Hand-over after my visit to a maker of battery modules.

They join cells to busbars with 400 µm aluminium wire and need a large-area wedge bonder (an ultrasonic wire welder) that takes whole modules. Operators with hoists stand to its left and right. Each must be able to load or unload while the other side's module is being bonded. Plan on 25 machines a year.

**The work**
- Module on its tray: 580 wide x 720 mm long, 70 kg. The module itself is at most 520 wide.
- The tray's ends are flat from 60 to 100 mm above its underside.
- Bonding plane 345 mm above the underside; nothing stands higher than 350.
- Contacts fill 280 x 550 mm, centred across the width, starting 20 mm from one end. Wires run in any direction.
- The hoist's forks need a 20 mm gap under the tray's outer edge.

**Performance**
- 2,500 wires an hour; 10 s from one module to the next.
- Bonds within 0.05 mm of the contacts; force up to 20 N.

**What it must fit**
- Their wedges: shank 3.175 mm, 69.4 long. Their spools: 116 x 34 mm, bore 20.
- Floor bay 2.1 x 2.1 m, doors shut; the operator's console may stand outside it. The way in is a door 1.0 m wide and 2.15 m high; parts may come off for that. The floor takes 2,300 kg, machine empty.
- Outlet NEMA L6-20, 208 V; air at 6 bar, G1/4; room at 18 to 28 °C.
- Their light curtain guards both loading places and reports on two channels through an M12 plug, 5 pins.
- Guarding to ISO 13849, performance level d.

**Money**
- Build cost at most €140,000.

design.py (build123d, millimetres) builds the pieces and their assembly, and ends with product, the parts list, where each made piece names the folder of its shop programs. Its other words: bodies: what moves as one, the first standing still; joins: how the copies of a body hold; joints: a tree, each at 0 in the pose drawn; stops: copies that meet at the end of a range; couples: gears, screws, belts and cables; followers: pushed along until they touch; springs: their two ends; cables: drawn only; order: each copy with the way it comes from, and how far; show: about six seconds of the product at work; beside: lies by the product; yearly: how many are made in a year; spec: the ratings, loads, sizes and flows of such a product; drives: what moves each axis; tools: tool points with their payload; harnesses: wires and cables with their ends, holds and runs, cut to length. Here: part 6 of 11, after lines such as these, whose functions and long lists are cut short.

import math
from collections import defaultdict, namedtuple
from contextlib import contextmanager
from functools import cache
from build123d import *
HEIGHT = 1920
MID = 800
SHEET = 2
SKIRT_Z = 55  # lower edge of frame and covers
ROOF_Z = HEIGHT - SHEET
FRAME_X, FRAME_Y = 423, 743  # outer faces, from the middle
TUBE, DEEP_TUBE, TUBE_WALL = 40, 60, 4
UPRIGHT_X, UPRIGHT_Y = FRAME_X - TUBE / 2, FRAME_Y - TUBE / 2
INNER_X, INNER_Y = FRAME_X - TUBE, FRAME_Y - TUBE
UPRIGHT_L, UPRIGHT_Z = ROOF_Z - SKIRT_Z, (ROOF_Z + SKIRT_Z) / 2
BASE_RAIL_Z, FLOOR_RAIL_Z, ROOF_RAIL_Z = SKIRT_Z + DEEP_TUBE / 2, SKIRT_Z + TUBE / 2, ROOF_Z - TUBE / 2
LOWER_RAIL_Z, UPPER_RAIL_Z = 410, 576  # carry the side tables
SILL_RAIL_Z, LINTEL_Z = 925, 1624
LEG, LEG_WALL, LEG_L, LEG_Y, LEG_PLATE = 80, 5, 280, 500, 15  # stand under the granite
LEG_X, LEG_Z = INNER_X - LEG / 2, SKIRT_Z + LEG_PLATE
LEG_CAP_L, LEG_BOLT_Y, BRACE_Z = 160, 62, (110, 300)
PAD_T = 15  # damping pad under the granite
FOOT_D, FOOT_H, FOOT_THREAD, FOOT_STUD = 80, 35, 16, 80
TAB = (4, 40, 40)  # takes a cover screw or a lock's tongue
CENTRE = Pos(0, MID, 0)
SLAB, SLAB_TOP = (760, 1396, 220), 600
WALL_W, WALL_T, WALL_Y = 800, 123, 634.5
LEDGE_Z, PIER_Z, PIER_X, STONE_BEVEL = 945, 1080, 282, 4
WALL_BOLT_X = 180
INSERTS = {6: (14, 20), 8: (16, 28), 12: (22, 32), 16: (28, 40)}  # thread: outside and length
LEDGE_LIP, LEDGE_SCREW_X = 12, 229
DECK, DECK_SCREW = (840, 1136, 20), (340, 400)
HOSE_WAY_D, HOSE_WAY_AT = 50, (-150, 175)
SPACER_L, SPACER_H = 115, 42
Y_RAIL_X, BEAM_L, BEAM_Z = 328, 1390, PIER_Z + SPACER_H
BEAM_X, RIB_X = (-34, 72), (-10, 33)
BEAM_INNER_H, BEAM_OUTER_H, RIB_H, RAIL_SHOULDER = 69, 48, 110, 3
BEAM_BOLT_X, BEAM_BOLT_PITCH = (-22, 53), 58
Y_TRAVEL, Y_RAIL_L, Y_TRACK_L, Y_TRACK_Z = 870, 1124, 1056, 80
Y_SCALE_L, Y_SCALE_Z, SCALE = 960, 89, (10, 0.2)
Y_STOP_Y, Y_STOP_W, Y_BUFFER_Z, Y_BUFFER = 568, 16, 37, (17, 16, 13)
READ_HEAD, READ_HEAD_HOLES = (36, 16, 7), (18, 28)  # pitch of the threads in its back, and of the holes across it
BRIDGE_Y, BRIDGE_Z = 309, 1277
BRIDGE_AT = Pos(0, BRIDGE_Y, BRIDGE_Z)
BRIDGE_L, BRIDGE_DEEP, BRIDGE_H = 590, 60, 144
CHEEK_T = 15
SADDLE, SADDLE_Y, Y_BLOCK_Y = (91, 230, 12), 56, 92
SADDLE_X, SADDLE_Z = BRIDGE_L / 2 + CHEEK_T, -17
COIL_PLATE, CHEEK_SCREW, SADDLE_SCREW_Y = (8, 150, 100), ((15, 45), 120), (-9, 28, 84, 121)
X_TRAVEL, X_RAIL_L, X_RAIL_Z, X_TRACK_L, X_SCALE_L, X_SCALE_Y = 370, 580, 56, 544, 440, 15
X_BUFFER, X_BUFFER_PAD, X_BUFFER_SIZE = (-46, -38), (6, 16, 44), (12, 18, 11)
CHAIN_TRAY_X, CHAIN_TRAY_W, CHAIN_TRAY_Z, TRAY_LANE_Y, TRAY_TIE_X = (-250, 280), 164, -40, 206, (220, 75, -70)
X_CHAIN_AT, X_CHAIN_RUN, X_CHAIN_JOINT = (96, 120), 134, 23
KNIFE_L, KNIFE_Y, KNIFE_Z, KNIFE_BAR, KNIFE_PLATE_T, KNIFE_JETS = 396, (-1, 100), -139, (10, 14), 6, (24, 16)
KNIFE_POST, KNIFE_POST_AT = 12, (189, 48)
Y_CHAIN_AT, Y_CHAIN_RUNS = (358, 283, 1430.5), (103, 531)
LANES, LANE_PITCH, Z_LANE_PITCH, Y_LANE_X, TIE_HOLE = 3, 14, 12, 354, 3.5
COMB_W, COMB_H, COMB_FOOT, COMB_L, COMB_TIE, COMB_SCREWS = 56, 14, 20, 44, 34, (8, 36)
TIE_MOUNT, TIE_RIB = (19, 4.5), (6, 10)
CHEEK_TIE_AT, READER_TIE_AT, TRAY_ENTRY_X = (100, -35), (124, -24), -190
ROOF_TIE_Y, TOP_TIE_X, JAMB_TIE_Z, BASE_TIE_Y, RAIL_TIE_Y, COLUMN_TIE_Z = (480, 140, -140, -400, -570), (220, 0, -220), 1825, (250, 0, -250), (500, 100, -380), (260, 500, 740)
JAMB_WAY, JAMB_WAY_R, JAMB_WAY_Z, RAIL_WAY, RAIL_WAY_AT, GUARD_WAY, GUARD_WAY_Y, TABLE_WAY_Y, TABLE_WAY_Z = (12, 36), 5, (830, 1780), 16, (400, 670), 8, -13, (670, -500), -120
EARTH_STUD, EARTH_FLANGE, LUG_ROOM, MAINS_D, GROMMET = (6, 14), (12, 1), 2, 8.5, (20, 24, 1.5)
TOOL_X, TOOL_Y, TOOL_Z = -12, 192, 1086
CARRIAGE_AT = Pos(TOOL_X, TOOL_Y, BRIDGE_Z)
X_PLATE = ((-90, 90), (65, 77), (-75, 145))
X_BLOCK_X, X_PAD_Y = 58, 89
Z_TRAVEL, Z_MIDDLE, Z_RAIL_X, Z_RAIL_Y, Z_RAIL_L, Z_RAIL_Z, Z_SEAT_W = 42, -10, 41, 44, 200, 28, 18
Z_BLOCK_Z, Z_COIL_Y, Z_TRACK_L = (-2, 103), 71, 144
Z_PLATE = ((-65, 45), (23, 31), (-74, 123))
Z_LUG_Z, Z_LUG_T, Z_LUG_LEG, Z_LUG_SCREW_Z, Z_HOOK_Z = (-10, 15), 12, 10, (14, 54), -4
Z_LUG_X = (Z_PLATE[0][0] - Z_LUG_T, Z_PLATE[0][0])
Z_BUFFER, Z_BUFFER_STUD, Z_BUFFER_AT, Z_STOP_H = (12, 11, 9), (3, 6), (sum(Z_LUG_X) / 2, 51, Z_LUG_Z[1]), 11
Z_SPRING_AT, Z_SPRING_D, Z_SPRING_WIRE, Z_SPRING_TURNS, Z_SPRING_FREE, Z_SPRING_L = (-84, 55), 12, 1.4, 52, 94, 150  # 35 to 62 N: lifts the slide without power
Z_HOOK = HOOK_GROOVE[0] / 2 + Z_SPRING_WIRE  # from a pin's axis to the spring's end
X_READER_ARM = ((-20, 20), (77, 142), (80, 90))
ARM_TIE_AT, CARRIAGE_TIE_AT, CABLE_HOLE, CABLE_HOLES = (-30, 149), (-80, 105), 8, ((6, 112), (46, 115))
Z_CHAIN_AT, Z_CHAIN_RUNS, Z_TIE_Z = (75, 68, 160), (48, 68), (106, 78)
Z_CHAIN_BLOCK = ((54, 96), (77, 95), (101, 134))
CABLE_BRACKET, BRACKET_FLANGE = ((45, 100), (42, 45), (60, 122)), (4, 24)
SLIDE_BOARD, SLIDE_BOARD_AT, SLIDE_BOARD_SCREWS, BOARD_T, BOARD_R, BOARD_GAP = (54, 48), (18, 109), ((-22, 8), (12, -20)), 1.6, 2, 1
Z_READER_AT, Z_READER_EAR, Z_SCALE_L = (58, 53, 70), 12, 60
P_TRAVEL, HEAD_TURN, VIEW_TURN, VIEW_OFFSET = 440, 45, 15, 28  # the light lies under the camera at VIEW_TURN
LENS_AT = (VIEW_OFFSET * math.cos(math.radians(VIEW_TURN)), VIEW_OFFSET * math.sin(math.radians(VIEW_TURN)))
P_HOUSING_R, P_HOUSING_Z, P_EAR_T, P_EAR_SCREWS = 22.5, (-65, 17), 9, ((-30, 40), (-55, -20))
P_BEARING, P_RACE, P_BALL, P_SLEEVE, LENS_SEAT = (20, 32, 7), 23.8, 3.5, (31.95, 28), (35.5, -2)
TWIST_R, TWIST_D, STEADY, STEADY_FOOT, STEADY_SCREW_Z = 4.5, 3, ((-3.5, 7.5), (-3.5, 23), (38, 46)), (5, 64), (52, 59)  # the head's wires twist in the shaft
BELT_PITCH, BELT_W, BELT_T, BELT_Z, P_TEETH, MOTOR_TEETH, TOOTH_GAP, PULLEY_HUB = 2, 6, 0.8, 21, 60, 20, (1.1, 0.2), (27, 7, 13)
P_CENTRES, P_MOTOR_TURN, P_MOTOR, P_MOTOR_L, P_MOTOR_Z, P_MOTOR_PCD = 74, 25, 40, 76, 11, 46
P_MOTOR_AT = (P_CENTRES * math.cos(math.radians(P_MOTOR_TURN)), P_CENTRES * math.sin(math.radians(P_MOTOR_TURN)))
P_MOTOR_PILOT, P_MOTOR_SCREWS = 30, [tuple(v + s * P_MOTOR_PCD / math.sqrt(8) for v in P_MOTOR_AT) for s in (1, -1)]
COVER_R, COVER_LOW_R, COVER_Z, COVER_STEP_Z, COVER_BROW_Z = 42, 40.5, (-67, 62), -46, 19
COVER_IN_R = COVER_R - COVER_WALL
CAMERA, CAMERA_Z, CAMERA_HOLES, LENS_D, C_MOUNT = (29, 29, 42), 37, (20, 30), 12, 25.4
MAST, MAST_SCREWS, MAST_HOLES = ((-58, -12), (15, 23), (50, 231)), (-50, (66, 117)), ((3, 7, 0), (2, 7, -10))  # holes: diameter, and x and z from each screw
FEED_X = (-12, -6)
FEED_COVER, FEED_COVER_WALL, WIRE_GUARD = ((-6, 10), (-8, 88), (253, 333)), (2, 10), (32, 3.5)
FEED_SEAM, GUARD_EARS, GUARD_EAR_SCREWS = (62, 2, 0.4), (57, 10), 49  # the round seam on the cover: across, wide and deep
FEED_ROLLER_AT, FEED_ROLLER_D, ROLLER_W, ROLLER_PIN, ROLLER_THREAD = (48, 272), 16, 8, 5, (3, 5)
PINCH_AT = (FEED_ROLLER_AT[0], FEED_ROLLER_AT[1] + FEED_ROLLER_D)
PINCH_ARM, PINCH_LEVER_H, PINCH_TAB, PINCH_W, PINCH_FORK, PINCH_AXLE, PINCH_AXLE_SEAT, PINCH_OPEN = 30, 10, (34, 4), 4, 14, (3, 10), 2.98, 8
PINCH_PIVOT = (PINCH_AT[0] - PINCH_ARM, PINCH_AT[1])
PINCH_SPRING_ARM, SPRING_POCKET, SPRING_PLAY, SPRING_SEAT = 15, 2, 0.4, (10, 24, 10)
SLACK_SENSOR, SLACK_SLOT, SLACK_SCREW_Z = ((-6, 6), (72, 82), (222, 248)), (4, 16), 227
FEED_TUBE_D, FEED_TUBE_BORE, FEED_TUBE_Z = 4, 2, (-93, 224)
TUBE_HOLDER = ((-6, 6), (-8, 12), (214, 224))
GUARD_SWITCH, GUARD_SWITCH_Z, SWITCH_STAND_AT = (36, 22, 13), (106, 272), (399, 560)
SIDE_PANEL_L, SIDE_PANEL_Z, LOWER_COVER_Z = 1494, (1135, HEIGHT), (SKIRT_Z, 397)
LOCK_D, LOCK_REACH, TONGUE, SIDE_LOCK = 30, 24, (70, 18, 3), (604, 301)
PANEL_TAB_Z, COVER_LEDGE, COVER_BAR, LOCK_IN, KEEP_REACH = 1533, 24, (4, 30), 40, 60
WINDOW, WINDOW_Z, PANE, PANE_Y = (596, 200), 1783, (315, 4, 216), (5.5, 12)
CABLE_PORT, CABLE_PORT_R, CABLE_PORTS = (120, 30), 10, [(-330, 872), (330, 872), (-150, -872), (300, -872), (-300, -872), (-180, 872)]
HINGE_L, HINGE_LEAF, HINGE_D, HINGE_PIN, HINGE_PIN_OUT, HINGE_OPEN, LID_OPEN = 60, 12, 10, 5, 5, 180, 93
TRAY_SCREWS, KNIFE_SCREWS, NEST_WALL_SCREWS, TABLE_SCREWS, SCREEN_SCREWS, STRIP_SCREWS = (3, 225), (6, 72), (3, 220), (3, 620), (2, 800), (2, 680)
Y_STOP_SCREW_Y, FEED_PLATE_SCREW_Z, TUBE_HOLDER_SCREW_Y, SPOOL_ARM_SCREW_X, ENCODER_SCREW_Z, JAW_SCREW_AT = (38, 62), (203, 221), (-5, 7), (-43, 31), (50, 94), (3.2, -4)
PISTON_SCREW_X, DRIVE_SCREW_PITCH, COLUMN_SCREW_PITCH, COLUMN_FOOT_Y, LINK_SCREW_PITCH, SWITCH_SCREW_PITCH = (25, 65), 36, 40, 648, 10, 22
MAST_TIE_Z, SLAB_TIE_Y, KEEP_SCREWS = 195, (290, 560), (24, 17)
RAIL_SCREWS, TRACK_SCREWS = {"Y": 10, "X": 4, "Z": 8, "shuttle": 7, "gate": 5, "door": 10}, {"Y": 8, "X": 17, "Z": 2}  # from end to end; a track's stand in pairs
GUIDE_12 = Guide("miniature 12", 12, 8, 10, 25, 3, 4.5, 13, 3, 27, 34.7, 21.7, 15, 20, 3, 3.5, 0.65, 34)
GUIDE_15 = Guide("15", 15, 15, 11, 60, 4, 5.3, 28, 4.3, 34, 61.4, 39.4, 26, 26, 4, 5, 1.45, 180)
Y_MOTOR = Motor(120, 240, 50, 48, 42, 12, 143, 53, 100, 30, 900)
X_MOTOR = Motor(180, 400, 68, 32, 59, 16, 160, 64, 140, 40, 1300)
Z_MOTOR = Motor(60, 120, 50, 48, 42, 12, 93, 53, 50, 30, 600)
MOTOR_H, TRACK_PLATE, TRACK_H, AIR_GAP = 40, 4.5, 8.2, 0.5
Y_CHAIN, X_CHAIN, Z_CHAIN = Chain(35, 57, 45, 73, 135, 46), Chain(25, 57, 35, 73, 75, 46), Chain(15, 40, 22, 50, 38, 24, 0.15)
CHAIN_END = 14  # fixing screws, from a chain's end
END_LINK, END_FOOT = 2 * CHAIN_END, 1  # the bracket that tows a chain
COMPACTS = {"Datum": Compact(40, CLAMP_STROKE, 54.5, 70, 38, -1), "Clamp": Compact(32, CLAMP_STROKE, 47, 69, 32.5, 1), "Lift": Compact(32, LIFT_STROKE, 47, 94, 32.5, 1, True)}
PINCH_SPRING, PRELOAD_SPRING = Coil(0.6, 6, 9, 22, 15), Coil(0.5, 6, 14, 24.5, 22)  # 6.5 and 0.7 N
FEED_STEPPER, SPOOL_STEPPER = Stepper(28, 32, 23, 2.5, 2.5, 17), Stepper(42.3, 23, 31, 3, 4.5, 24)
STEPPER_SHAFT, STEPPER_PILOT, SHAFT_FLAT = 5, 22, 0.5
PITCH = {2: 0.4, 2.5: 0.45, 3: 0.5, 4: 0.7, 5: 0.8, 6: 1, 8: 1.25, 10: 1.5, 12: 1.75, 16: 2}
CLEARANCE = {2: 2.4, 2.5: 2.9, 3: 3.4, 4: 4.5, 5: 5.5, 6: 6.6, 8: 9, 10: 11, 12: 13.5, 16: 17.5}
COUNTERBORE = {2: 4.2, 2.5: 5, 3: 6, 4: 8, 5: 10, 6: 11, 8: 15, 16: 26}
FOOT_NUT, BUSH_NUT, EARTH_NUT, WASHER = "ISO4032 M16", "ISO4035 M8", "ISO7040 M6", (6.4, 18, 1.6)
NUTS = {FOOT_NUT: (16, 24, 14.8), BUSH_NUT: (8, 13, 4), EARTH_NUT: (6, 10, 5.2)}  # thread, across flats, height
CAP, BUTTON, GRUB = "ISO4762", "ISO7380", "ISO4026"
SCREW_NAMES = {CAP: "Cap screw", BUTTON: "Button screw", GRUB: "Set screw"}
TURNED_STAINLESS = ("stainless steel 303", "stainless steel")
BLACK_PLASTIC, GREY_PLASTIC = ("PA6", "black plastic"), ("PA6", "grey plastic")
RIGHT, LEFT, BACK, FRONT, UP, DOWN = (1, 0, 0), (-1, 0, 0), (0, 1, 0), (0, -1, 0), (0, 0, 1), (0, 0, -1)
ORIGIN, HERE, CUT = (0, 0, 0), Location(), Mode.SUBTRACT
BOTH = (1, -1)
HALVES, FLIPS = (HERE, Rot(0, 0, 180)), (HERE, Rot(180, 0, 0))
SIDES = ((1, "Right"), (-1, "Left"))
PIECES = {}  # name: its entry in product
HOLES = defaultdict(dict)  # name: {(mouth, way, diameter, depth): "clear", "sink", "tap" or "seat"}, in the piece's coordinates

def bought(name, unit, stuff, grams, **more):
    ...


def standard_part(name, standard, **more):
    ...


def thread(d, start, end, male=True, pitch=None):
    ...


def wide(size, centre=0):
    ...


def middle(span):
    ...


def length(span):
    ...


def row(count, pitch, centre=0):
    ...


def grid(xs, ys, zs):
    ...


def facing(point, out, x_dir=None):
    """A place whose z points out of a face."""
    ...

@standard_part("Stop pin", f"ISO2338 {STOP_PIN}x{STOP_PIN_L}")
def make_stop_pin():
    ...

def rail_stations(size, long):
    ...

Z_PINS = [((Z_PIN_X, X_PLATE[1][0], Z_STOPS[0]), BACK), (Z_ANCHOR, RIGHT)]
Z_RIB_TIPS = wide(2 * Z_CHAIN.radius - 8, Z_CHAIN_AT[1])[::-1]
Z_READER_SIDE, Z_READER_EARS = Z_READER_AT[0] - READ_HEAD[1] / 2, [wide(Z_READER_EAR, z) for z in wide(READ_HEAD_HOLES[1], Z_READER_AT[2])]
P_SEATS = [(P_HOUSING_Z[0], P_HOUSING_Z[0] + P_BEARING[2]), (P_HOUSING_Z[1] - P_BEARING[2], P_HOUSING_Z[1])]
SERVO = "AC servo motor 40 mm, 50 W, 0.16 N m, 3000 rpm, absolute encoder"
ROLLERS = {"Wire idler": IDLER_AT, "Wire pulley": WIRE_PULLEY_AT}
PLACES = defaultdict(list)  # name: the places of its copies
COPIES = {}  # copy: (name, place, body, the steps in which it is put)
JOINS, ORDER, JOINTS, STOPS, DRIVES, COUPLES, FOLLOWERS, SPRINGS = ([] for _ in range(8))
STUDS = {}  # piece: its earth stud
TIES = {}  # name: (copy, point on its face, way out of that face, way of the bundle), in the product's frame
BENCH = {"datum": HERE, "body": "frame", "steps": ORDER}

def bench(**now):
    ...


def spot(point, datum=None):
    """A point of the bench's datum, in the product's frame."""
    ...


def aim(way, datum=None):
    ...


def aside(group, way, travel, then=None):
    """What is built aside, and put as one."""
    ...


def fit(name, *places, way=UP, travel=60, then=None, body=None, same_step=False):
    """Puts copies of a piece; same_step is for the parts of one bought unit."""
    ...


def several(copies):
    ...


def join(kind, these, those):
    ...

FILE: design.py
def drill(copy, kind, mouth, way, d, deep):
    name, place = COPIES[copy][:2]
    to_piece = place.inverse() * BENCH["datum"]
    start, along = spot(mouth, to_piece), aim(way, to_piece)
    hole = (tuple(start), tuple(along), d, deep)
    if kind == "tap" and "bought" in PIECES[name] and hole not in HOLES[name]:
        PIECES[name].setdefault("threads", []).append(thread(d, start, spot(Vector(mouth) + Vector(way) * deep, to_piece), False))
    HOLES[name][hole] = kind


def stone_insert(d, point, out, stone):
    outside, long = INSERTS[d]
    name = f"Insert M{d}"
    bought(name, f"stainless threaded insert M{d} for stone", TURNED_STAINLESS, (outside**2 - d**2) * long / 160)
    drill(stone, "seat", point, -out, outside, long)
    with bench(steps=COPIES[stone][3]):
        return join("glue", fit(name, facing(point, out), way=out, travel=long + 5), stone)


def stock_screw(standard, size):
    """Its name, diameter and length."""
    name = f"{SCREW_NAMES[standard]} {size}"
    standard_part(name, f"{standard} {size}", finish="blackened steel" if standard == GRUB else "zinc steel")
    return name, *(float(v) if "." in v else int(v) for v in size[1:].split("x"))


def screw(size, points, out, grip, through, into, sink=0, standard=CAP, then=None, deep=None):
    """points: the mouths of the tapped holes; grip: from there to the head; sink: the counterbore above that; deep: of a hole that goes through."""
    (name, d, long), out = stock_screw(standard, size), Vector(out)
    for point in map(Vector, points):
        seat = point + out * grip
        for copy in several(through):
            drill(copy, "clear", seat, -out, CLEARANCE[d], grip)
        if sink:
            drill(several(through)[0], "sink", seat, out, COUNTERBORE[d], sink)
        holder = stone_insert(d, point, out, into) if PIECES[COPIES[into][0]]["material"] == "granite" else into
        spare = 2 if "bought" in PIECES[COPIES[holder][0]] else 3.2  # pitches under the screw's tip
        drill(holder, "tap", point, -out, d, deep or round(long - grip + spare * PITCH[d], 1))
    return fit(name, *[facing(Vector(p) + out * grip, out) for p in points], way=out, travel=long + sink + 5, then=then, body=COPIES[into][2])


def set_screw(size, tip, out, wall, into):
    """tip: where it bears; wall: from there to the outside of the piece."""
    (name, d, long), out = stock_screw(GRUB, size), Vector(out)
    drill(into, "tap", Vector(tip) + out * wall, -out, d, wall + d / 4)
    return fit(name, facing(Vector(tip) + out * long, out), way=out, travel=wall + 5, body=COPIES[into][2])


def joint(name, kind, moves, point, axis, span=None, on=None, **more):
    JOINTS.append({"name": name, "type": kind, "on": on or BENCH["body"], "moves": moves, "at": spot(point), "axis": aim(axis), **({"range": list(span)} if span else {}), **more})


def stop(name, at, *between):
    STOPS.append({"joint": name, "at": at, "between": list(between)})


def drive(name, fixed, moving, rated, peak, speed, brake=False):
    DRIVES.append({"joint": name, "by": [fixed, moving], "rated": rated, "peak": peak, "speed": speed, "brake": brake})


def spread(holes, count):
    """So many of a row of holes, evenly from the first to the last."""
    return [holes[round(k * (len(holes) - 1) / (count - 1))] for k in range(count)]


def guide(name, size, long, place, seat, fixing, body, stations, screws, wipers=False, through=0):
    """A rail along the place's x, on the seat; its blocks run on over its end. through: the plate's grip, if it is screwed from behind."""
    unit = f"profile rail guide, size {size.name}"
    bought(name, unit, ("bearing steel", "ground steel"), size.rail_grams * long)
    bought(f"Guide block {size.rail_w}", unit, ("bearing steel", "#b3202a plastic" if wipers else "dark grey steel"), size.grams)
    with bench(datum=BENCH["datum"] * place):
        rail, holes = fit(name, travel=size.height + 10), grid(spread(rail_stations(size, long), screws), 0, 0)
        if through:
            screw(fixing, holes, DOWN, through, seat, rail, size.screw + 1)
        else:
            screw(fixing, holes, UP, size.rail_h - size.sink, rail, seat)
        blocks = {}
        for x, half in zip(sorted(stations, reverse=True), HALVES):
            blocks[x] = fit(f"Guide block {size.rail_w}", Pos(x, 0, 0) * (half if wipers else HERE), way=LEFT, travel=round(long / 2 + x + size.long), body=body)
    return [blocks[x] for x in stations]


def screw_to_blocks(size, blocks, fixing, grip, through, sink=0, every=1):
    corners = grid(wide(size.along), wide(size.across), size.height)[::every]
    for copy in blocks:
        with bench(datum=COPIES[copy][1]):
            for s in BOTH:
                screw(fixing, [at for at in corners if s * at[1] > 0], UP, grip, through, copy, sink)


def motor_unit(motor):
    return f"iron core linear motor, {motor.force} N, {motor.peak} N peak, 230 V"


def magnet_track(axis, motor, long, place, seat, deep=None):
    """The screws' low heads stay 2 under the coil."""
    bought(f"{axis} magnet track", motor_unit(motor), ("steel", "stainless steel"), 0.052 * motor.track_w * long)
    with bench(datum=BENCH["datum"] * place):
        track = fit(f"{axis} magnet track")
        screw("M4x10", grid(spread(row(long // motor.pitch, motor.pitch), TRACK_SCREWS[axis]), wide(motor.rows), 0), UP, TRACK_PLATE, track, seat, standard=BUTTON, deep=deep)
    return track


def motor_coil(axis, motor, place, plate, fixing, grip, sink=0, standard=CAP):
    bought(f"{axis} motor coil", motor_unit(motor), ("steel", "black plastic"), motor.grams)
    with bench(datum=BENCH["datum"] * place):
        coil = fit(f"{axis} motor coil", way=DOWN)
        screw(fixing, grid(wide(motor.along), wide(motor.across), MOTOR_H), UP, grip, plate, coil, sink, standard)
    return coil


def scale_tape(axis, long, place, seat):
    bought(f"{axis} scale", f"self-adhesive steel scale tape, 20 micron, {long} long", ("steel", "dark grey steel"), long / 64)
    with bench(datum=BENCH["datum"] * place):
        join("glue", fit(f"{axis} scale", travel=5), seat)


def read_head(place, seat, fixing, grip, sink=0):
    """Screwed from behind, through its seat, so that it can be aligned over its scale and then tightened."""
    with bench(datum=BENCH["datum"] * place):
        screw(fixing, grid(wide(READ_HEAD_HOLES[0]), 0, 0), DOWN, grip, seat, fit("Read head", travel=15), sink, deep=READ_HEAD[2] - 1)


def tie(name, copy, point, out, along, wall=0, pitch=LANE_PITCH):
    """Where a bundle is tied to a face; with a wall, the tie goes through two holes in it."""
    TIES[name] = (copy, spot(point), aim(out), aim(along))
    for s in BOTH if wall else ():
        drill(copy, "clear", Vector(point) + Vector(out).cross(Vector(along)) * s * pitch / 2, -Vector(out), TIE_HOLE, wall)


def tie_lanes(name, copy, point, out, along, step, wall=0):
    """Ties side by side, (name, 0) to (name, 2)."""
    for lane, k in enumerate(row(LANES, 1)):
        tie((name, lane), copy, Vector(point) + Vector(step) * k, out, along, wall)


def tie_mount(name, seat, point, out, along):
    mount = join("glue", fit("Tie mount", facing(point, out, along), way=out, travel=6, body=COPIES[seat][2]), seat)
    tie(name, mount, Vector(point) + Vector(out) * TIE_MOUNT[1], out, along)


def tie_comb(name, seat, mouth, out, away, step, wall, shim=None, fixing="M4x8"):
    """away: from the chain; step: from one lane to the next; shim: a sheet between comb and seat."""
    out, away, under = Vector(out), Vector(away), SHEET if shim else 0
    foot = Vector(mouth) + away * 2
    comb = fit("Tie comb", facing(foot + out * under, out, away), way=out, travel=15)
    holes = [foot + away * COMB_SCREWS[0] + out.cross(away) * y for y in wide(COMB_SCREWS[1])]
    screw(fixing, holes, out, SHEET + under, [comb, shim] if shim else comb, seat, standard=BUTTON, deep=wall)
    tie_lanes(name, comb, foot + away * COMB_TIE + out * (COMB_H + under), out, -away, Vector(step) * LANE_PITCH, SHEET)


def circuit_board(name, place, seat, fixing, holes, deep=None):
    """The place lies on the seat's face, under the board's middle."""
    with bench(datum=BENCH["datum"] * place):
        mouths = [(x, y, 0) for x, y in holes]
        fit("Board spacer", *mouths, travel=10)
        screw(fixing, mouths, UP, BOARD_GAP + BOARD_T, fit(name, (0, 0, BOARD_GAP), travel=20), seat, deep=deep)


def earth_stud(seat, point, out, wire):
    """Stud-welded before the coat; wire: the way in which its lug points."""
    with bench(datum=BENCH["datum"] * facing(point, out, wire), body=COPIES[seat][2]):
        STUDS[COPIES[seat][0]] = join("weld", fit("Earth stud", travel=20), seat)
        fit("Earth nut", (0, 0, EARTH_FLANGE[1] + LUG_ROOM), travel=20)


def drag_chain(axis, size, runs, place, way=UP, travel=200, then=None, towed_by=None):
    grams = (sum(runs) + math.pi * size.radius) * size.high / 40 / (2 if towed_by else 1)
    for name in (f"{axis} chain", f"{axis} chain upper run")[:2 if towed_by else 1]:
        bought(name, f"drag chain {size.inner_h} x {size.inner_w}, radius {size.radius}", BLACK_PLASTIC, grams)
    chain = fit(f"{axis} chain", place, way=way, travel=travel, then=then)
    return (chain, fit(f"{axis} chain upper run", place, body=towed_by, same_step=True)) if towed_by else chain


def chain_end(axis, size, mouth, out, inward, body):
    """The bracket that tows a chain; inward: from its mouth into the chain."""
    bought(f"{axis} chain end", f"end bracket for drag chain {size.inner_h} x {size.inner_w}", BLACK_PLASTIC, END_LINK * size.high / 40)
    return fit(f"{axis} chain end", facing(mouth, out, inward), way=out, travel=30, body=body)


def stepper(name, size, place, plate, fixing, grip, sink, body, torque):
    """The place's z is the shaft."""
    unit = f"stepper motor {size.side:.0f} mm, 24 V, {torque} N m"
    bought(f"{name} motor", unit, ("steel", "black paint"), size.side**2 * size.long / 260)
    bought(f"{name} motor shaft", unit, ("steel", "ground steel"), 7)
    with bench(datum=BENCH["datum"] * place):
        case = fit(f"{name} motor", way=DOWN)
        shaft = fit(f"{name} motor shaft", body=body, same_step=True)
        screw(fixing, grid(wide(size.holes), wide(size.holes), 0), UP, grip, plate, case, sink)
        joint(body, "hinge", body, ORIGIN, UP)
    drive(body, case, shaft, torque, torque, 720)


def compact_cylinder(name, place, plate, fixing, body, hand=1):
    bore, stroke, _, long, holes, slant, reed = COMPACTS[name]
    unit = f"compact pneumatic cylinder ISO 21287, single-acting, bore {bore}, stroke {stroke}{', with reed switch' if reed else ''}"
    bought(f"{name} cylinder", unit, ("aluminium", "aluminium"), bore * long / 8)
    bought(f"{name} rod", unit, ("stainless steel 303", "ground steel"), 1.2 * long)
    with bench(datum=BENCH["datum"] * place):
        case = fit(f"{name} cylinder", way=DOWN)
        rod = fit(f"{name} rod", body=body, same_step=True)
        screw(fixing, [(x, hand * slant * x, 0) for x in wide(holes)], DOWN, long, case, plate)
    return case, rod


def panel_unit(name, place, *moving, wall=SHEET):
    """A 22 mm unit with its fixing ring; moving: (piece, body, place on the unit)."""
    with bench(datum=BENCH["datum"] * place):
        copies = [fit(name)] + [fit(piece, at, body=body, same_step=True) for piece, body, at in moving]
        fit("Panel nut", (0, 0, -wall), way=DOWN, travel=120)
    return copies


def quarter_turn(name, place, about=UP, piece="Lock body"):
    """The tongue lies along the place's x when it is locked."""
    with bench(datum=BENCH["datum"] * place):
        body = fit(piece)
        fit("Panel nut", (0, 0, -SHEET), way=DOWN)
        joint(name, "hinge", name, ORIGIN, about, (0, 90), holds_by=[body, fit("Lock tongue", way=DOWN, body=name)])


def guard_switch(point, seat):
    x, y, z = point
    screw("M4x12", grid(wide(SWITCH_SCREW_PITCH, x), y, z), FRONT, GUARD_SWITCH[2] - 4.4, fit("Guard switch", facing(point, FRONT, RIGHT), way=FRONT), seat, 4.4)


def hinge_halves(name, places, sheet):
    return join("weld", fit(name, *places, way=aim(UP, places[0]), travel=30), sheet)


def hinge_clip(place):
    """On the pin of the hinge that was welded last, it keeps the door from lifting off."""
    with bench(datum=BENCH["datum"] * place):
        clip = fit("Hinge clip", facing((0, HINGE_L / 2 - HINGE_PIN_OUT, HINGE_D / 2), BACK), way=BACK, travel=10)
    join("clamp", clip, f"Hinge leaf-{len(PLACES['Hinge leaf'])}")


def fit_frame():
    """Welded from the legs upward. Gives the members that other modules fasten to, by side (1 right, -1 left) and end (-1 front, 1 rear)."""
    part = {}
    corners = [(sx, sy) for sx in BOTH for sy in BOTH]
    for sx, sy in corners:
        x, y = sx * LEG_X, sy * LEG_Y
        plate = fit("Foot plate", (x, y, SKIRT_Z))
        part["leg", sx, sy] = join("weld", fit("Leg", (x, y, LEG_Z + LEG_L / 2)), plate)
        part["cap", sx, sy] = join("weld", fit("Leg cap", (x, y, LEG_Z + LEG_L)), part["leg", sx, sy])
    for s in BOTH:
        join("weld", fit("Leg brace", *grid(0, s * LEG_Y, BRACE_Z), way=BACK, travel=100), [part["leg", sx, s] for sx in BOTH])
        join("weld", fit("Leg tie", (s * LEG_X, 0, BRACE_Z[1]), way=(s, 0, 0), travel=100), [part["leg", s, sy] for sy in BOTH])
    for (s, side), half in zip(SIDES, HALVES):
        out = (s, 0, 0)
        part["Base rail", s] = join("weld", fit("Base rail", half * Pos(UPRIGHT_X, 0, BASE_RAIL_Z), way=out), [part["leg", s, sy] for sy in BOTH])
        for sy, name in ((-1, "jamb"), (1, "rear upright")):
            part["upright", s, sy] = join("weld", fit(f"{side} {name}", (s * UPRIGHT_X, sy * UPRIGHT_Y, UPRIGHT_Z), way=out), part["Base rail", s])
            y = sy * (INNER_Y - TAB[1] / 2)
            part["tab", s, sy] = join("weld", fit("Panel tab", Pos(s * (FRAME_X - TAB[0] / 2), y, PANEL_TAB_Z) * half, way=out), part["upright", s, sy])
            part["keep", s, sy] = join("weld", fit("Lock keep", (s * (FRAME_X + SHEET - LOCK_REACH + TAB[0] / 2), y, SIDE_LOCK[1]), way=out), part["upright", s, sy])
        for name, z in (("Lower table rail", LOWER_RAIL_Z), ("Upper table rail", UPPER_RAIL_Z), ("Roof rail", ROOF_RAIL_Z)):
            part[name, s] = join("weld", fit(name, half * Pos(UPRIGHT_X, 0, z), way=out), [part["upright", s, sy] for sy in BOTH])
    for key, name, sy, z in (("floor", "Floor rail", -1, FLOOR_RAIL_Z), ("sill", "Sill rail", -1, SILL_RAIL_Z), ("lintel", "Lintel", -1, LINTEL_Z), ("top", "Cross rail", -1, ROOF_RAIL_Z),
                             *[("rear", "Cross rail", 1, z) for z in (FLOOR_RAIL_Z, SILL_RAIL_Z, ROOF_RAIL_Z)]):
        part[key] = join("weld", fit(name, (0, sy * UPRIGHT_Y, z), way=(0, sy, 0)), [part["upright", sx, sy] for sx in BOTH])
    for sx, sy in corners:
        turn = HALVES[sy > 0] * Rot(0, 180 * (sx == sy), 0)
        corner, out = Pos(sx * FRAME_X, sy * FRAME_Y, 0), (0, sy, 0)
        web = "Post web" if sy > 0 else f"{dict(SIDES)[sx]} post web"
        part["web", sx, sy] = join("weld", fit(web, corner * Pos(Z=UPRIGHT_Z) * turn, way=out), part["upright", sx, sy])
        shell = join("weld", fit("Post shell", corner * Pos(Z=UPRIGHT_Z) * turn, way=out, travel=100), part["web", sx, sy])
        join("weld", fit("Post cap", corner * Pos(Z=ROOF_Z + SHEET / 2) * turn), shell)
    part["header"] = join("weld", fit("Header", (0, -MID, WINDOW_Z), way=FRONT, travel=100), [part["web", sx, -1] for sx in BOTH])
    earth_stud("Leg brace-1", (-200, LEG_Y + DEEP_TUBE / 2, BRACE_Z[0]), BACK, LEFT)
    for sx, sy in corners:
        with aside(f"foot {len(PLACES['Levelling foot']) + 1}", DOWN, FOOT_STUD):
            fit("Levelling foot", (sx * LEG_X, sy * LEG_Y, 0))
            fit("Foot nut", (sx * LEG_X, sy * LEG_Y, SKIRT_Z - NUTS[FOOT_NUT][2]), travel=FOOT_STUD)
    return part


def fit_frame_ties(part):
    """The ways of the cables and hoses that stay on the frame."""
    tie("top port", part["rear"], (-CABLE_PORTS[5][0], UPRIGHT_Y, ROOF_RAIL_Z - TUBE / 2), DOWN, FRONT, TUBE_WALL)
    tie("sill", part["sill"], (TOP_TIE_X[0], -UPRIGHT_Y, SILL_RAIL_Z - TUBE / 2), DOWN, LEFT, TUBE_WALL)
    for k, y in enumerate(ROOF_TIE_Y):
        tie(("roof", k), part["Roof rail", 1], (INNER_X, y, ROOF_RAIL_Z), LEFT, FRONT, TUBE_WALL)
    for k, x in enumerate(TOP_TIE_X):
        tie(("top", k), part["top"], (x, -INNER_Y, ROOF_RAIL_Z), BACK, LEFT, TUBE_WALL)
        tie(("feeder", k), part["floor"], (x, -FRAME_Y, FLOOR_RAIL_Z), FRONT, LEFT, TUBE_WALL)
    for lane, name in enumerate(("console", "mains")):
        for brace, y in (("Leg brace-1", LEG_Y), ("Leg brace-3", -LEG_Y)):
            tie((name, brace), brace, (LEG - INNER_X + 18 + 24 * lane, y, BRACE_Z[0] + DEEP_TUBE / 2), UP, FRONT, TUBE_WALL)
        for k, y in enumerate(BASE_TIE_Y):
            tie((name, k), part["Base rail", -1], (-INNER_X, y, wide(24, BASE_RAIL_Z)[lane]), RIGHT, FRONT, TUBE_WALL)
        tie((name, "floor"), part["floor"], (14 + 22 * lane - INNER_X, -UPRIGHT_Y, SKIRT_Z + TUBE), UP, FRONT, TUBE_WALL)
    for s, side in SIDES:
        rail, top = part["Lower table rail", s], LOWER_RAIL_Z + DEEP_TUBE / 2
        tie(f"{side} jamb", part["upright", s, -1], (s * INNER_X, 5 - UPRIGHT_Y, JAMB_TIE_Z), (-s, 0, 0), DOWN, TUBE_WALL)
        tie(f"{side} upright", part["upright", s, 1], (s * INNER_X, UPRIGHT_Y - 5, middle(LOWER_COVER_Z)), (-s, 0, 0), UP, TUBE_WALL)
        drill(rail, "clear", (s * RAIL_WAY_AT[0], RAIL_WAY_AT[1], top), DOWN, GROMMET[0], DEEP_TUBE)
        for z, way in ((top, UP), (top - DEEP_TUBE, DOWN)):
            join("snap", fit("Grommet", facing((s * RAIL_WAY_AT[0], RAIL_WAY_AT[1], z), way), way=way, travel=10, then=(s * 60, 0, 0)), rail)
        for k, y in enumerate(RAIL_TIE_Y):
            tie((f"{side} rail", k), rail, (s * RAIL_WAY_AT[0], y, top), UP, FRONT, TUBE_WALL)


def fit_granite(part):
    under = SLAB_TOP - SLAB[2]
    cushions = {(sx, sy): fit("Damping pad", (sx * LEG_X, sy * LEG_Y, under - PAD_T)) for sx in BOTH for sy in BOTH}
    with aside("slab", UP, HEIGHT):
        slab = fit("Granite slab", (0, 0, SLAB_TOP))
        for k, y in enumerate(SLAB_TIE_Y):
            tie_mount(("slab", k), slab, (HOSE_WAY_AT[0] * (1 - k), y, under), DOWN, FRONT)
    for (sx, sy), pad in cushions.items():
        screw("M12x50", [(sx * LEG_X, sy * (LEG_Y + LEG_BOLT_Y), under)], DOWN, PAD_T + LEG_PLATE, [part["cap", sx, sy], pad], slab)
    part["deck"] = fit("Deck", (0, 0, SLAB_TOP), travel=5, then=(1000, 0, 0))
    screw("M8x30", grid(wide(2 * DECK_SCREW[0]), wide(2 * DECK_SCREW[1]), SLAB_TOP), UP, DECK[2] - 9, part["deck"], slab, 9)
    for sy, half, end in zip((-1, 1), HALVES, ("front", "rear")):
        with bench(datum=CENTRE * half * Pos(0, -WALL_Y, 0)):
            with aside(f"{end} wall", UP, 5, (1000, 0, 0)):
                wall = part["wall", sy] = fit("Granite wall", (0, 0, SLAB_TOP))
            screw("M16x220", grid(wide(2 * WALL_BOLT_X), 0, SLAB_TOP), DOWN, SLAB[2] - 26, slab, wall, 26)
            part["ledge", sy] = fit("Ledge cover", (0, 0, LEDGE_Z), travel=150)
            free = wide(2 * LEDGE_SCREW_X) if sy > 0 else -LEDGE_SCREW_X  # in front, the set-up station's screws hold the other end
            screw("M6x12", grid(free, 0, LEDGE_Z), UP, SHEET, part["ledge", sy], wall, standard=BUTTON)


def fit_y_beams(part):
    for (s, side), half in zip(SIDES, HALVES):
        with bench(datum=CENTRE * half * Pos(Y_RAIL_X, 0, BEAM_Z)):
            spacers = fit("Pier spacer", *grid(0, wide(2 * WALL_Y), -SPACER_H / 2))
            with aside(f"{side.lower()} beam", RIGHT, 250):
                beam = fit("Y beam")
                stations = [s * y for y in wide(2 * Y_BLOCK_Y, BRIDGE_Y + SADDLE_Y - MID)]
                part["Y blocks", s] = guide("Y rail", GUIDE_15, Y_RAIL_L, facing((0, 0, RIB_H), UP, BACK), beam, "M4x16", "bridge", stations, RAIL_SCREWS["Y"], True)
                part["Y track", s] = magnet_track("Y", Y_MOTOR, Y_TRACK_L, facing((RIB_X[1], 0, Y_TRACK_Z), RIGHT, BACK), beam)
                scale_tape("Y", Y_SCALE_L, facing((RIB_X[0], 0, Y_SCALE_Z), LEFT, BACK), beam)
                for turn in HALVES:
                    with bench(datum=BENCH["datum"] * turn * Pos(0, Y_STOP_Y, RIB_H)):
                        screw("M5x25", grid(0, Y_STOP_SCREW_Y, 0), UP, 15, fit("Y stop"), beam, 32)
                        fit("Y buffer", facing((0, 0, Y_BUFFER_Z), FRONT), way=FRONT, travel=10)
            for sy, spacer in zip((-1, 1), spacers):
                pair = [sy * y for y in wide(BEAM_BOLT_PITCH, WALL_Y)]
                for x, ys, high in zip(BEAM_BOLT_X, (pair, pair[1]), (BEAM_INNER_H, BEAM_OUTER_H)):
                    screw("M8x100", grid(x, ys, -SPACER_H), UP, 80, [beam, spacer], part["wall", s * sy], high + SPACER_H - 80)


def fit_bridge(part):
    with aside("bridge", UP, 200, (1000, 0, 0)):
        beam = fit("Bridge beam")
        part["X blocks"] = [copy for z in wide(2 * X_RAIL_Z) for copy in guide("X rail", GUIDE_15, X_RAIL_L, facing((0, 0, z), FRONT, RIGHT), beam, "M4x60", "carriage", wide(2 * X_BLOCK_X, TOOL_X), RAIL_SCREWS["X"], True, BRIDGE_DEEP - 5)]
        part["X track"] = magnet_track("X", X_MOTOR, X_TRACK_L, facing(ORIGIN, FRONT, RIGHT), beam)
        scale_tape("X", X_SCALE_L, Pos(0, X_SCALE_Y, BRIDGE_H / 2), beam)
        for s, side in SIDES:
            out, inward, end, mid = (s, 0, 0), (-s, 0, 0), s * BRIDGE_L / 2, SADDLE_Z + SADDLE[2] / 2
            with aside(f"{side.lower()} saddle", out, 40):
                cheek = fit(f"{side} bridge cheek", (end, 0, 0))
                fit("X buffer", facing((end - s * X_BUFFER_PAD[0], *X_BUFFER), inward), way=inward)
                read_head(facing((s * SADDLE_X, SADDLE_Y + 20, BEAM_Z + Y_SCALE_Z - BRIDGE_Z), out, BACK), cheek, "M3x20", CHEEK_T)
                with bench(datum=BRIDGE_AT * Pos(0, SADDLE_Y, 0) * HALVES[s < 0]):
                    saddle = part["saddle", s] = fit("Y saddle", (SADDLE_X, 0, SADDLE_Z), way=RIGHT)
                y, z = Y_CHAIN_AT[1] + Y_CHAIN_RUNS[0] - BRIDGE_Y, SADDLE_Z + SADDLE[2]
                link = chain_end("Y", Y_CHAIN, (s * Y_CHAIN_AT[0], y, z), UP, FRONT, "bridge")
                tie_comb(f"{side} saddle", saddle, (s * Y_LANE_X, y, z), UP, BACK, out, SADDLE[2], link, "M4x12")
                tie(f"{side} reader", cheek, (end, *READER_TIE_AT), inward, DOWN, CHEEK_T, 8)
                if s > 0:
                    tie_mount("cheek", cheek, (end, *CHEEK_TIE_AT), inward, FRONT)
                screw("M5x20", grid(s * SADDLE_X, SADDLE_SCREW_Y, mid), inward, CHEEK_T - 5.5, cheek, saddle, 5.5)
            screw("M6x20", grid(end, CHEEK_SCREW[0], wide(CHEEK_SCREW[1])), out, CHEEK_T - 6.5, cheek, beam, 6.5)
        tray = fit("Chain tray", (0, BRIDGE_DEEP, CHAIN_TRAY_Z), way=BACK)
        screw("M5x10", grid(row(*TRAY_SCREWS), BRIDGE_DEEP, CHAIN_TRAY_Z + 28), BACK, SHEET, tray, beam, standard=BUTTON)
        chain, part["upper run"] = drag_chain("X", X_CHAIN, (X_CHAIN_RUN, X_CHAIN_RUN), (*X_CHAIN_AT, CHAIN_TRAY_Z + X_CHAIN.high / 2 + X_CHAIN.radius), towed_by="carriage")
        screw("M4x6", grid(X_CHAIN_AT[0] - X_CHAIN_RUN + CHAIN_END, wide(36, X_CHAIN_AT[1]), CHAIN_TRAY_Z), DOWN, SHEET, tray, chain, standard=BUTTON)
        tie_comb("tray", tray, (X_CHAIN_AT[0] - X_CHAIN_RUN, X_CHAIN_AT[1], CHAIN_TRAY_Z), UP, LEFT, BACK, SHEET)
        for lane, y in enumerate(row(LANES - 1, LANE_PITCH, X_CHAIN_AT[1] + LANE_PITCH)):
            tie(("tray entry", lane), tray, (TRAY_ENTRY_X, y, CHAIN_TRAY_Z), UP, RIGHT, SHEET)
        for k, x in enumerate(TRAY_TIE_X):
            tie(("tray back", k), tray, (x, TRAY_LANE_Y, CHAIN_TRAY_Z), UP, LEFT, SHEET)
        under = grid(wide(2 * KNIFE_POST_AT[0]), KNIFE_POST_AT[1], -BRIDGE_H / 2)
        posts = fit("Air knife post", *under, way=DOWN)
        with aside("air knife", DOWN, 40):
            plate, edge = fit("Air knife plate", (0, 0, KNIFE_Z)), KNIFE_Y[0] + KNIFE_BAR[0]
            bar = fit("Air knife", (0, edge - KNIFE_BAR[0] / 2, KNIFE_Z + KNIFE_PLATE_T), way=FRONT)
            screw("M3x16", grid(row(*KNIFE_SCREWS), edge, KNIFE_Z + KNIFE_PLATE_T / 2), FRONT, KNIFE_BAR[0], bar, plate)
        for point, post in zip(under, posts):
            screw("M5x80", [point], DOWN, -BRIDGE_H / 2 - KNIFE_Z, [plate, post], beam)
    for (s, side), half in zip(SIDES, HALVES):
        screw_to_blocks(GUIDE_15, part["Y blocks", s], "M4x12", SADDLE[2] - 4.4, part["saddle", s], 4.4)
        with bench(datum=BRIDGE_AT * Pos(0, SADDLE_Y, 0) * half):
            edge, top = SADDLE_X + SADDLE[0], SADDLE_Z + SADDLE[2]
            with aside(f"{side.lower()} Y coil", RIGHT, 100):
                plate = fit("Y coil plate", (edge, 0, top))
                part["Y coil", s] = motor_coil("Y", Y_MOTOR, facing((Y_RAIL_X + RIB_X[1], 0, BEAM_Z + Y_TRACK_Z - BRIDGE_Z), RIGHT, BACK), plate, "M4x10", COIL_PLATE[0] - 4.4, 4.4)
            screw("M5x16", grid(edge, row(3, 55), top - SADDLE[2] / 2), RIGHT, COIL_PLATE[0] - 5, plate, part["saddle", s], 5)
    joint("y axis", "slide", "bridge", ORIGIN, BACK, (0, Y_TRAVEL), "frame")
    drive("y axis", part["Y track", 1], part["Y coil", 1], 2 * Y_MOTOR.force, 2 * Y_MOTOR.peak, 800)  # two motors, one on each beam


def fit_carriage(part):
    back, web = X_PLATE[1][1], X_PLATE[1][1] - Z_COIL_Y
    with aside("carriage", FRONT, 400):
        plate = part["carriage"] = fit("X carriage")
        part["Z coil"] = motor_coil("Z", Z_MOTOR, facing((Z_MIDDLE, Z_PLATE[1][1], 0), BACK, UP), plate, "M4x10", web - 2.4, 2.4, BUTTON)
        coil = motor_coil("X", X_MOTOR, facing((0, back + MOTOR_H, 0), FRONT, RIGHT), plate, "M4x12", length(X_PLATE[1]) - 6, 6)
        arm = fit("X reader arm", way=BACK, travel=80)
        screw("M3x8", grid(wide(24), back, middle(X_READER_ARM[2])), FRONT, web - 3.2, plate, arm, 3.2)
        read_head(facing((0, BRIDGE_Y - TOOL_Y + X_SCALE_Y, X_READER_ARM[2][0]), DOWN, RIGHT), arm, "M3x12", length(X_READER_ARM[2]) - 3, 3)
        reader, (_, y, z) = fit("Read head", facing(Z_READER_AT, FRONT, UP), way=RIGHT, travel=15), Z_READER_AT
        screw("M3x20", grid(Z_READER_SIDE, y - READ_HEAD[2] / 2, wide(READ_HEAD_HOLES[1], z)), RIGHT, READ_HEAD[1] - 2, reader, plate, 2)
        tie("carriage", plate, (CARRIAGE_TIE_AT[0], back, CARRIAGE_TIE_AT[1]), BACK, DOWN, length(X_PLATE[1]), 8)
        seat = part["chain block"] = fit("Z chain block", way=BACK)
        screw("M4x20", grid(wide(20, Z_CHAIN_AT[0] - 3), back, middle(Z_CHAIN_BLOCK[2])), FRONT, length(X_PLATE[1]), plate, seat)
        tie_lanes("block", seat, (Z_CHAIN_AT[0], Z_RIB_TIPS[0], Z_TIE_Z[0]), BACK, UP, (-Z_LANE_PITCH, 0, 0))
    screw_to_blocks(GUIDE_15, part["X blocks"], "M4x20", 15.6, plate, X_PAD_Y - 15.6 - Z_RAIL_Y)
    joint("x axis", "slide", "carriage", ORIGIN, RIGHT, wide(X_TRAVEL, -TOOL_X), "bridge")
    drive("x axis", part["X track"], coil, X_MOTOR.force, X_MOTOR.peak, 1000)

def fit_z_slide(part):
    """The magnets and the scale move, so that coil and read head need no moving cable."""
    plate, (front, back) = part["carriage"], Z_PLATE[1]
    stations = [z - Z_RAIL_Z for z in Z_BLOCK_Z]
    blocks = [copy for x in wide(2 * Z_RAIL_X, Z_MIDDLE) for copy in guide("Z rail", GUIDE_12, Z_RAIL_L, facing((x, Z_RAIL_Y, Z_RAIL_Z), FRONT, UP), plate, "M3x8", "z slide", stations, RAIL_SCREWS["Z"])]
    for mouth, way in Z_PINS:
        fit("Z pin", facing(mouth, -Vector(way)), way=-Vector(way), travel=15)
    with bench(body="z slide"):
        with aside("Z slide", FRONT, 400):
            slide = part["slide"] = fit("Z slide")
            track = magnet_track("Z", Z_MOTOR, Z_TRACK_L, facing((Z_MIDDLE, back, Z_TRAVEL / 2 - 3), BACK, UP), slide, back - front)
            screw("M4x20", grid(Z_LUG_X[1], middle(Z_PLATE[1]), Z_LUG_SCREW_Z), LEFT, Z_LUG_T, fit("Z lug", way=LEFT), slide)
            fit("Z pin", facing((Z_LUG_X[0], Z_SPRING_AT[1], Z_HOOK_Z), LEFT), way=LEFT)
            buffer = fit("Z buffer", Z_BUFFER_AT, travel=15)
            bracket = fit("Cable bracket", way=RIGHT)
            screw("M3x10", grid(Z_PLATE[0][1], middle(Z_PLATE[1]), wide(12, CABLE_BRACKET[2][0] + BRACKET_FLANGE[1] / 2)), RIGHT, BRACKET_FLANGE[0], bracket, slide)
            scale_tape("Z", Z_SCALE_L, facing((Z_READER_AT[0], CABLE_BRACKET[1][1], middle(CABLE_BRACKET[2])), BACK, UP), bracket)
            tie_lanes("bracket", bracket, (Z_CHAIN_AT[0], Z_RIB_TIPS[1], Z_TIE_Z[1]), FRONT, UP, (-Z_LANE_PITCH, 0, 0))
            screw("M3x10", grid(middle(STEADY[0]), front, STEADY_SCREW_Z), FRONT, STEADY_FOOT[0], fit("Tube steady", way=FRONT), slide, deep=back - front)
        screw_to_blocks(GUIDE_12, blocks, "M3x8", back - front - 3.1, slide, 3.1)
        circuit_board("Slide board", facing((SLIDE_BOARD_AT[0], front, SLIDE_BOARD_AT[1]), FRONT, RIGHT), slide, "M2.5x8", SLIDE_BOARD_SCREWS, back - front)
    joint("z axis", "slide", "z slide", ORIGIN, UP, (-Z_TRAVEL, 0))
    stop("z axis", 0, buffer, plate)
    drive("z axis", part["Z coil"], track, Z_MOTOR.force, Z_MOTOR.peak, 300)
    hook = Vector(*Z_SPRING_AT, Z_HOOK_Z - Z_HOOK)
    SPRINGS.append({"copy": fit("Z spring", facing(hook, UP, BACK), way=LEFT), "from": ["z slide", spot(hook)], "to": ["carriage", spot(hook + (0, 0, Z_SPRING_L))]})
    chain = drag_chain("Z", Z_CHAIN, Z_CHAIN_RUNS, facing(Z_CHAIN_AT, FRONT, UP))
    wall = (Z_CHAIN.high - Z_CHAIN.inner_h) / 2
    screw("M3x8", grid(wide(Z_LANE_PITCH, Z_CHAIN_AT[0]), Z_CHAIN_BLOCK[1][1], Z_CHAIN_AT[2] - Z_CHAIN_RUNS[0] + CHAIN_END), BACK, wall, chain, part["chain block"], Z_CHAIN.high - wall, BUTTON)
    x, y, z = Z_CHAIN_AT[0], CABLE_BRACKET[1][0], Z_CHAIN_AT[2] - Z_CHAIN_RUNS[1]
    link = chain_end("Z", Z_CHAIN, (x, y, z), FRONT, UP, "z slide")
    screw("M3x8", grid(wide(Z_LANE_PITCH, x), y, z + CHAIN_END), FRONT, wall + END_FOOT, link, bracket, Z_CHAIN.high - wall, BUTTON, deep=length(CABLE_BRACKET[1]))


def fit_rotary_unit(part):
    back, (low, top), motor_at = Z_PLATE[1][0], P_HOUSING_Z, (*P_MOTOR_AT, P_MOTOR_Z)
    bought("Rotary motor shaft", SERVO, ("steel", "ground steel"), 14)
    with aside("rotary unit", FRONT, 400):
        housing = fit("Rotary housing")
        join("glue", fit("Bearing sleeve", (0, 0, low + P_BEARING[2]), travel=top - low), housing)
        with aside("rotary shaft", DOWN, 120):
            part["shaft"] = fit("Rotary shaft", body="head")
            join("glue", fit("Rotary bearing outer", (0, 0, low), travel=120), housing)
            join("press", fit("Rotary bearing inner", (0, 0, low), body="head", same_step=True), part["shaft"])
        join("glue", fit("Rotary bearing outer", (0, 0, P_SEATS[1][0])), housing)
        fit("Rotary bearing inner", (0, 0, P_SEATS[1][0]), body="head", same_step=True)
        fit("Wave spring", (0, 0, top), body="head")
        fit("Pulley flange", (0, 0, BELT_Z), body="head")
        motor = fit("Rotary motor", motor_at, way=DOWN)
        rotor = fit("Rotary motor shaft", motor_at, body="rotor", same_step=True)
        screw("M4x12", [(*at, P_MOTOR_Z) for at in P_MOTOR_SCREWS], UP, top - P_MOTOR_Z, [], motor, standard=BUTTON)
        wheel = fit("Shaft pulley", (0, 0, BELT_Z), body="head")
        set_screw("M3x4", (P_BEARING[0] / 2 - SHAFT_FLAT, 0, BELT_Z + middle(PULLEY_HUB[1:])), RIGHT, (PULLEY_HUB[0] - P_BEARING[0]) / 2 + SHAFT_FLAT, wheel)
        with aside("belt", UP, 60):
            pinion = fit("Motor pulley", (*P_MOTOR_AT, BELT_Z), body="rotor")
            belt = fit("Rotary belt", Pos(0, 0, BELT_Z) * Rot(0, 0, P_MOTOR_TURN), way=(*polar(1, P_MOTOR_TURN), 0), travel=P_CENTRES / 2, then=(0, 0, 30))
        set_screw("M3x4", (P_MOTOR_AT[0] + 2.5, P_MOTOR_AT[1], BELT_Z + BELT_W + 4), RIGHT, 5.5, pinion)
        fit("Lens", (*LENS_AT, CAMERA_Z), travel=120)
        set_screw("M3x4", (LENS_AT[0], LENS_AT[1] - LENS_D / 2 + 0.02, middle(P_HOUSING_Z)), FRONT, 6, housing)
        fit("Camera", (*LENS_AT, CAMERA_Z))
    screw("M4x16", grid(P_EAR_SCREWS[0], back, P_EAR_SCREWS[1]), FRONT, P_EAR_T, housing, part["slide"])
    joint("p axis", "hinge", "head", ORIGIN, UP, wide(P_TRAVEL, VIEW_TURN - HEAD_TURN))
    joint("p motor", "hinge", "rotor", motor_at, UP)
    COUPLES.append({"follows": "p motor", "drive": "p axis", "between": [pinion, wheel], "belt": belt})
    drive("p axis", motor, rotor, 0.16 * P_TEETH / MOTOR_TEETH, 0.48 * P_TEETH / MOTOR_TEETH, 1500)
    cover = fit("Rotary cover", way=FRONT, travel=100)
    screw("M3x8", grid(-COVER_IN_R, back - P_EAR_T / 2, (COVER_STEP_Z + 6, top - 8)), LEFT, COVER_R - COVER_IN_R, cover, housing, standard=BUTTON)


def fit_wire_feed(part):
    with aside("wire feed", UP, 250, (-600, 0, 0)):
        mast = fit("Feed mast")
        tie("mast", mast, (middle(MAST[0]), MAST[1][1], MAST_TIE_Z), BACK, UP, length(MAST[1]), 8)
        plate = fit("Feed plate", way=RIGHT)
        screw("M3x8", grid(FEED_X[0], middle(MAST[1]), FEED_PLATE_SCREW_Z), RIGHT, length(FEED_X) - 3.2, plate, mast, 3.2)
        holder = fit("Tube holder", way=RIGHT)
        screw("M2.5x8", grid(FEED_X[1], TUBE_HOLDER_SCREW_Y, middle(TUBE_HOLDER[2])), LEFT, length(FEED_X) - 2, plate, holder, 2)
        join("press", fit("Feed tube", (0, 0, FEED_TUBE_Z[0]), way=DOWN), holder)
        stepper("Feed", FEED_STEPPER, facing((FEED_X[0], *FEED_ROLLER_AT), RIGHT, BACK), plate, "M2.5x5", 3, 3, "feed roller", 0.06)
        roller = fit("Feed roller", facing((0, *FEED_ROLLER_AT), RIGHT, BACK), way=RIGHT, body="feed roller")
        set_screw("M3x4", (-2.8, FEED_ROLLER_AT[0] + STEPPER_SHAFT / 2 - SHAFT_FLAT, FEED_ROLLER_AT[1]), BACK, 6, roller)
        for name, at in ROLLERS.items():
            fit(name, facing((0, *at), RIGHT), way=RIGHT, body=name.lower())
            fit("Roller pin", facing((FEED_X[1], *at), RIGHT), way=RIGHT)
            joint(name.lower(), "hinge", name.lower(), (0, *at), RIGHT)
        lever = fit_pinch_lever(plate, roller)
        screw("M3x16", [(FEED_X[1], middle(SLACK_SENSOR[1]), SLACK_SCREW_Z)], RIGHT, length(SLACK_SENSOR[0]), fit("Slack sensor", way=RIGHT), plate, deep=length(FEED_X))
        x, y, z = FEED_COVER
        with aside("feed cover", RIGHT, 60):
            cover = fit("Feed cover")
            with bench(datum=CARRIAGE_AT * facing((x[1] - FEED_COVER_WALL[0], *FEED_ROLLER_AT), RIGHT, BACK)):
                holes = grid(wide(FEED_STEPPER.holes), wide(FEED_STEPPER.holes), 0) + grid(wide(GUARD_EAR_SCREWS), 0, 0)
                screw("M3x5", holes, UP, FEED_COVER_WALL[0], cover, fit("Wire guard", way=DOWN), standard=BUTTON)
        screw("M3x16", grid(x[0], wide(length(y) - FEED_COVER_WALL[1], middle(y)), wide(length(z) - 14, middle(z))), RIGHT, length(x) - 5, cover, plate, 5, deep=length(FEED_X))
        stop("pinch lever", PINCH_OPEN, lever, cover)
    screw("M4x10", grid(MAST_SCREWS[0], MAST[1][1], MAST_SCREWS[1]), FRONT, length(MAST[1]) - 4.4, mast, part["slide"], 4.4)


def fit_pinch_lever(plate, feed_roller):
    with aside("pinch lever", RIGHT, 60), bench(body="pinch lever"):
        lever = fit("Pinch lever", (0, *PINCH_PIVOT))
        roller = fit("Pinch roller", facing((0, *PINCH_AT), RIGHT), way=BACK, body="pinch roller")
        join("press", fit("Pinch axle", facing((FEED_X[1] + 0.2, *PINCH_AT), RIGHT), way=RIGHT), lever)
    fit("Roller pin", facing((FEED_X[1], *PINCH_PIVOT), RIGHT), way=RIGHT)
    foot = Vector(FEED_X[1] + SPRING_SEAT[0] / 2, PINCH_PIVOT[0] + PINCH_SPRING_ARM, PINCH_PIVOT[1] + PINCH_LEVER_H / 2 - SPRING_POCKET)
    top = foot + (0, 0, PINCH_SPRING.fitted)
    SPRINGS.append({"copy": fit("Pinch spring", foot), "from": ["pinch lever", spot(foot)], "to": ["z slide", spot(top)]})
    screw("M3x12", grid(FEED_X[1], wide(SPRING_SEAT[1] - 9, top.Y), top.Z + 3), LEFT, length(FEED_X), plate, fit("Spring seat", top), deep=SPRING_SEAT[0])
    joint("pinch lever", "hinge", "pinch lever", (0, *PINCH_PIVOT), RIGHT, (0, PINCH_OPEN))
    joint("pinch roller", "hinge", "pinch roller", (0, *PINCH_AT), RIGHT, on="pinch lever")
    stop("pinch lever", 0, roller, feed_roller)
    COUPLES.append({"follows": "pinch roller", "drive": "feed roller", "between": [roller, feed_roller], "friction": True})
    return lever
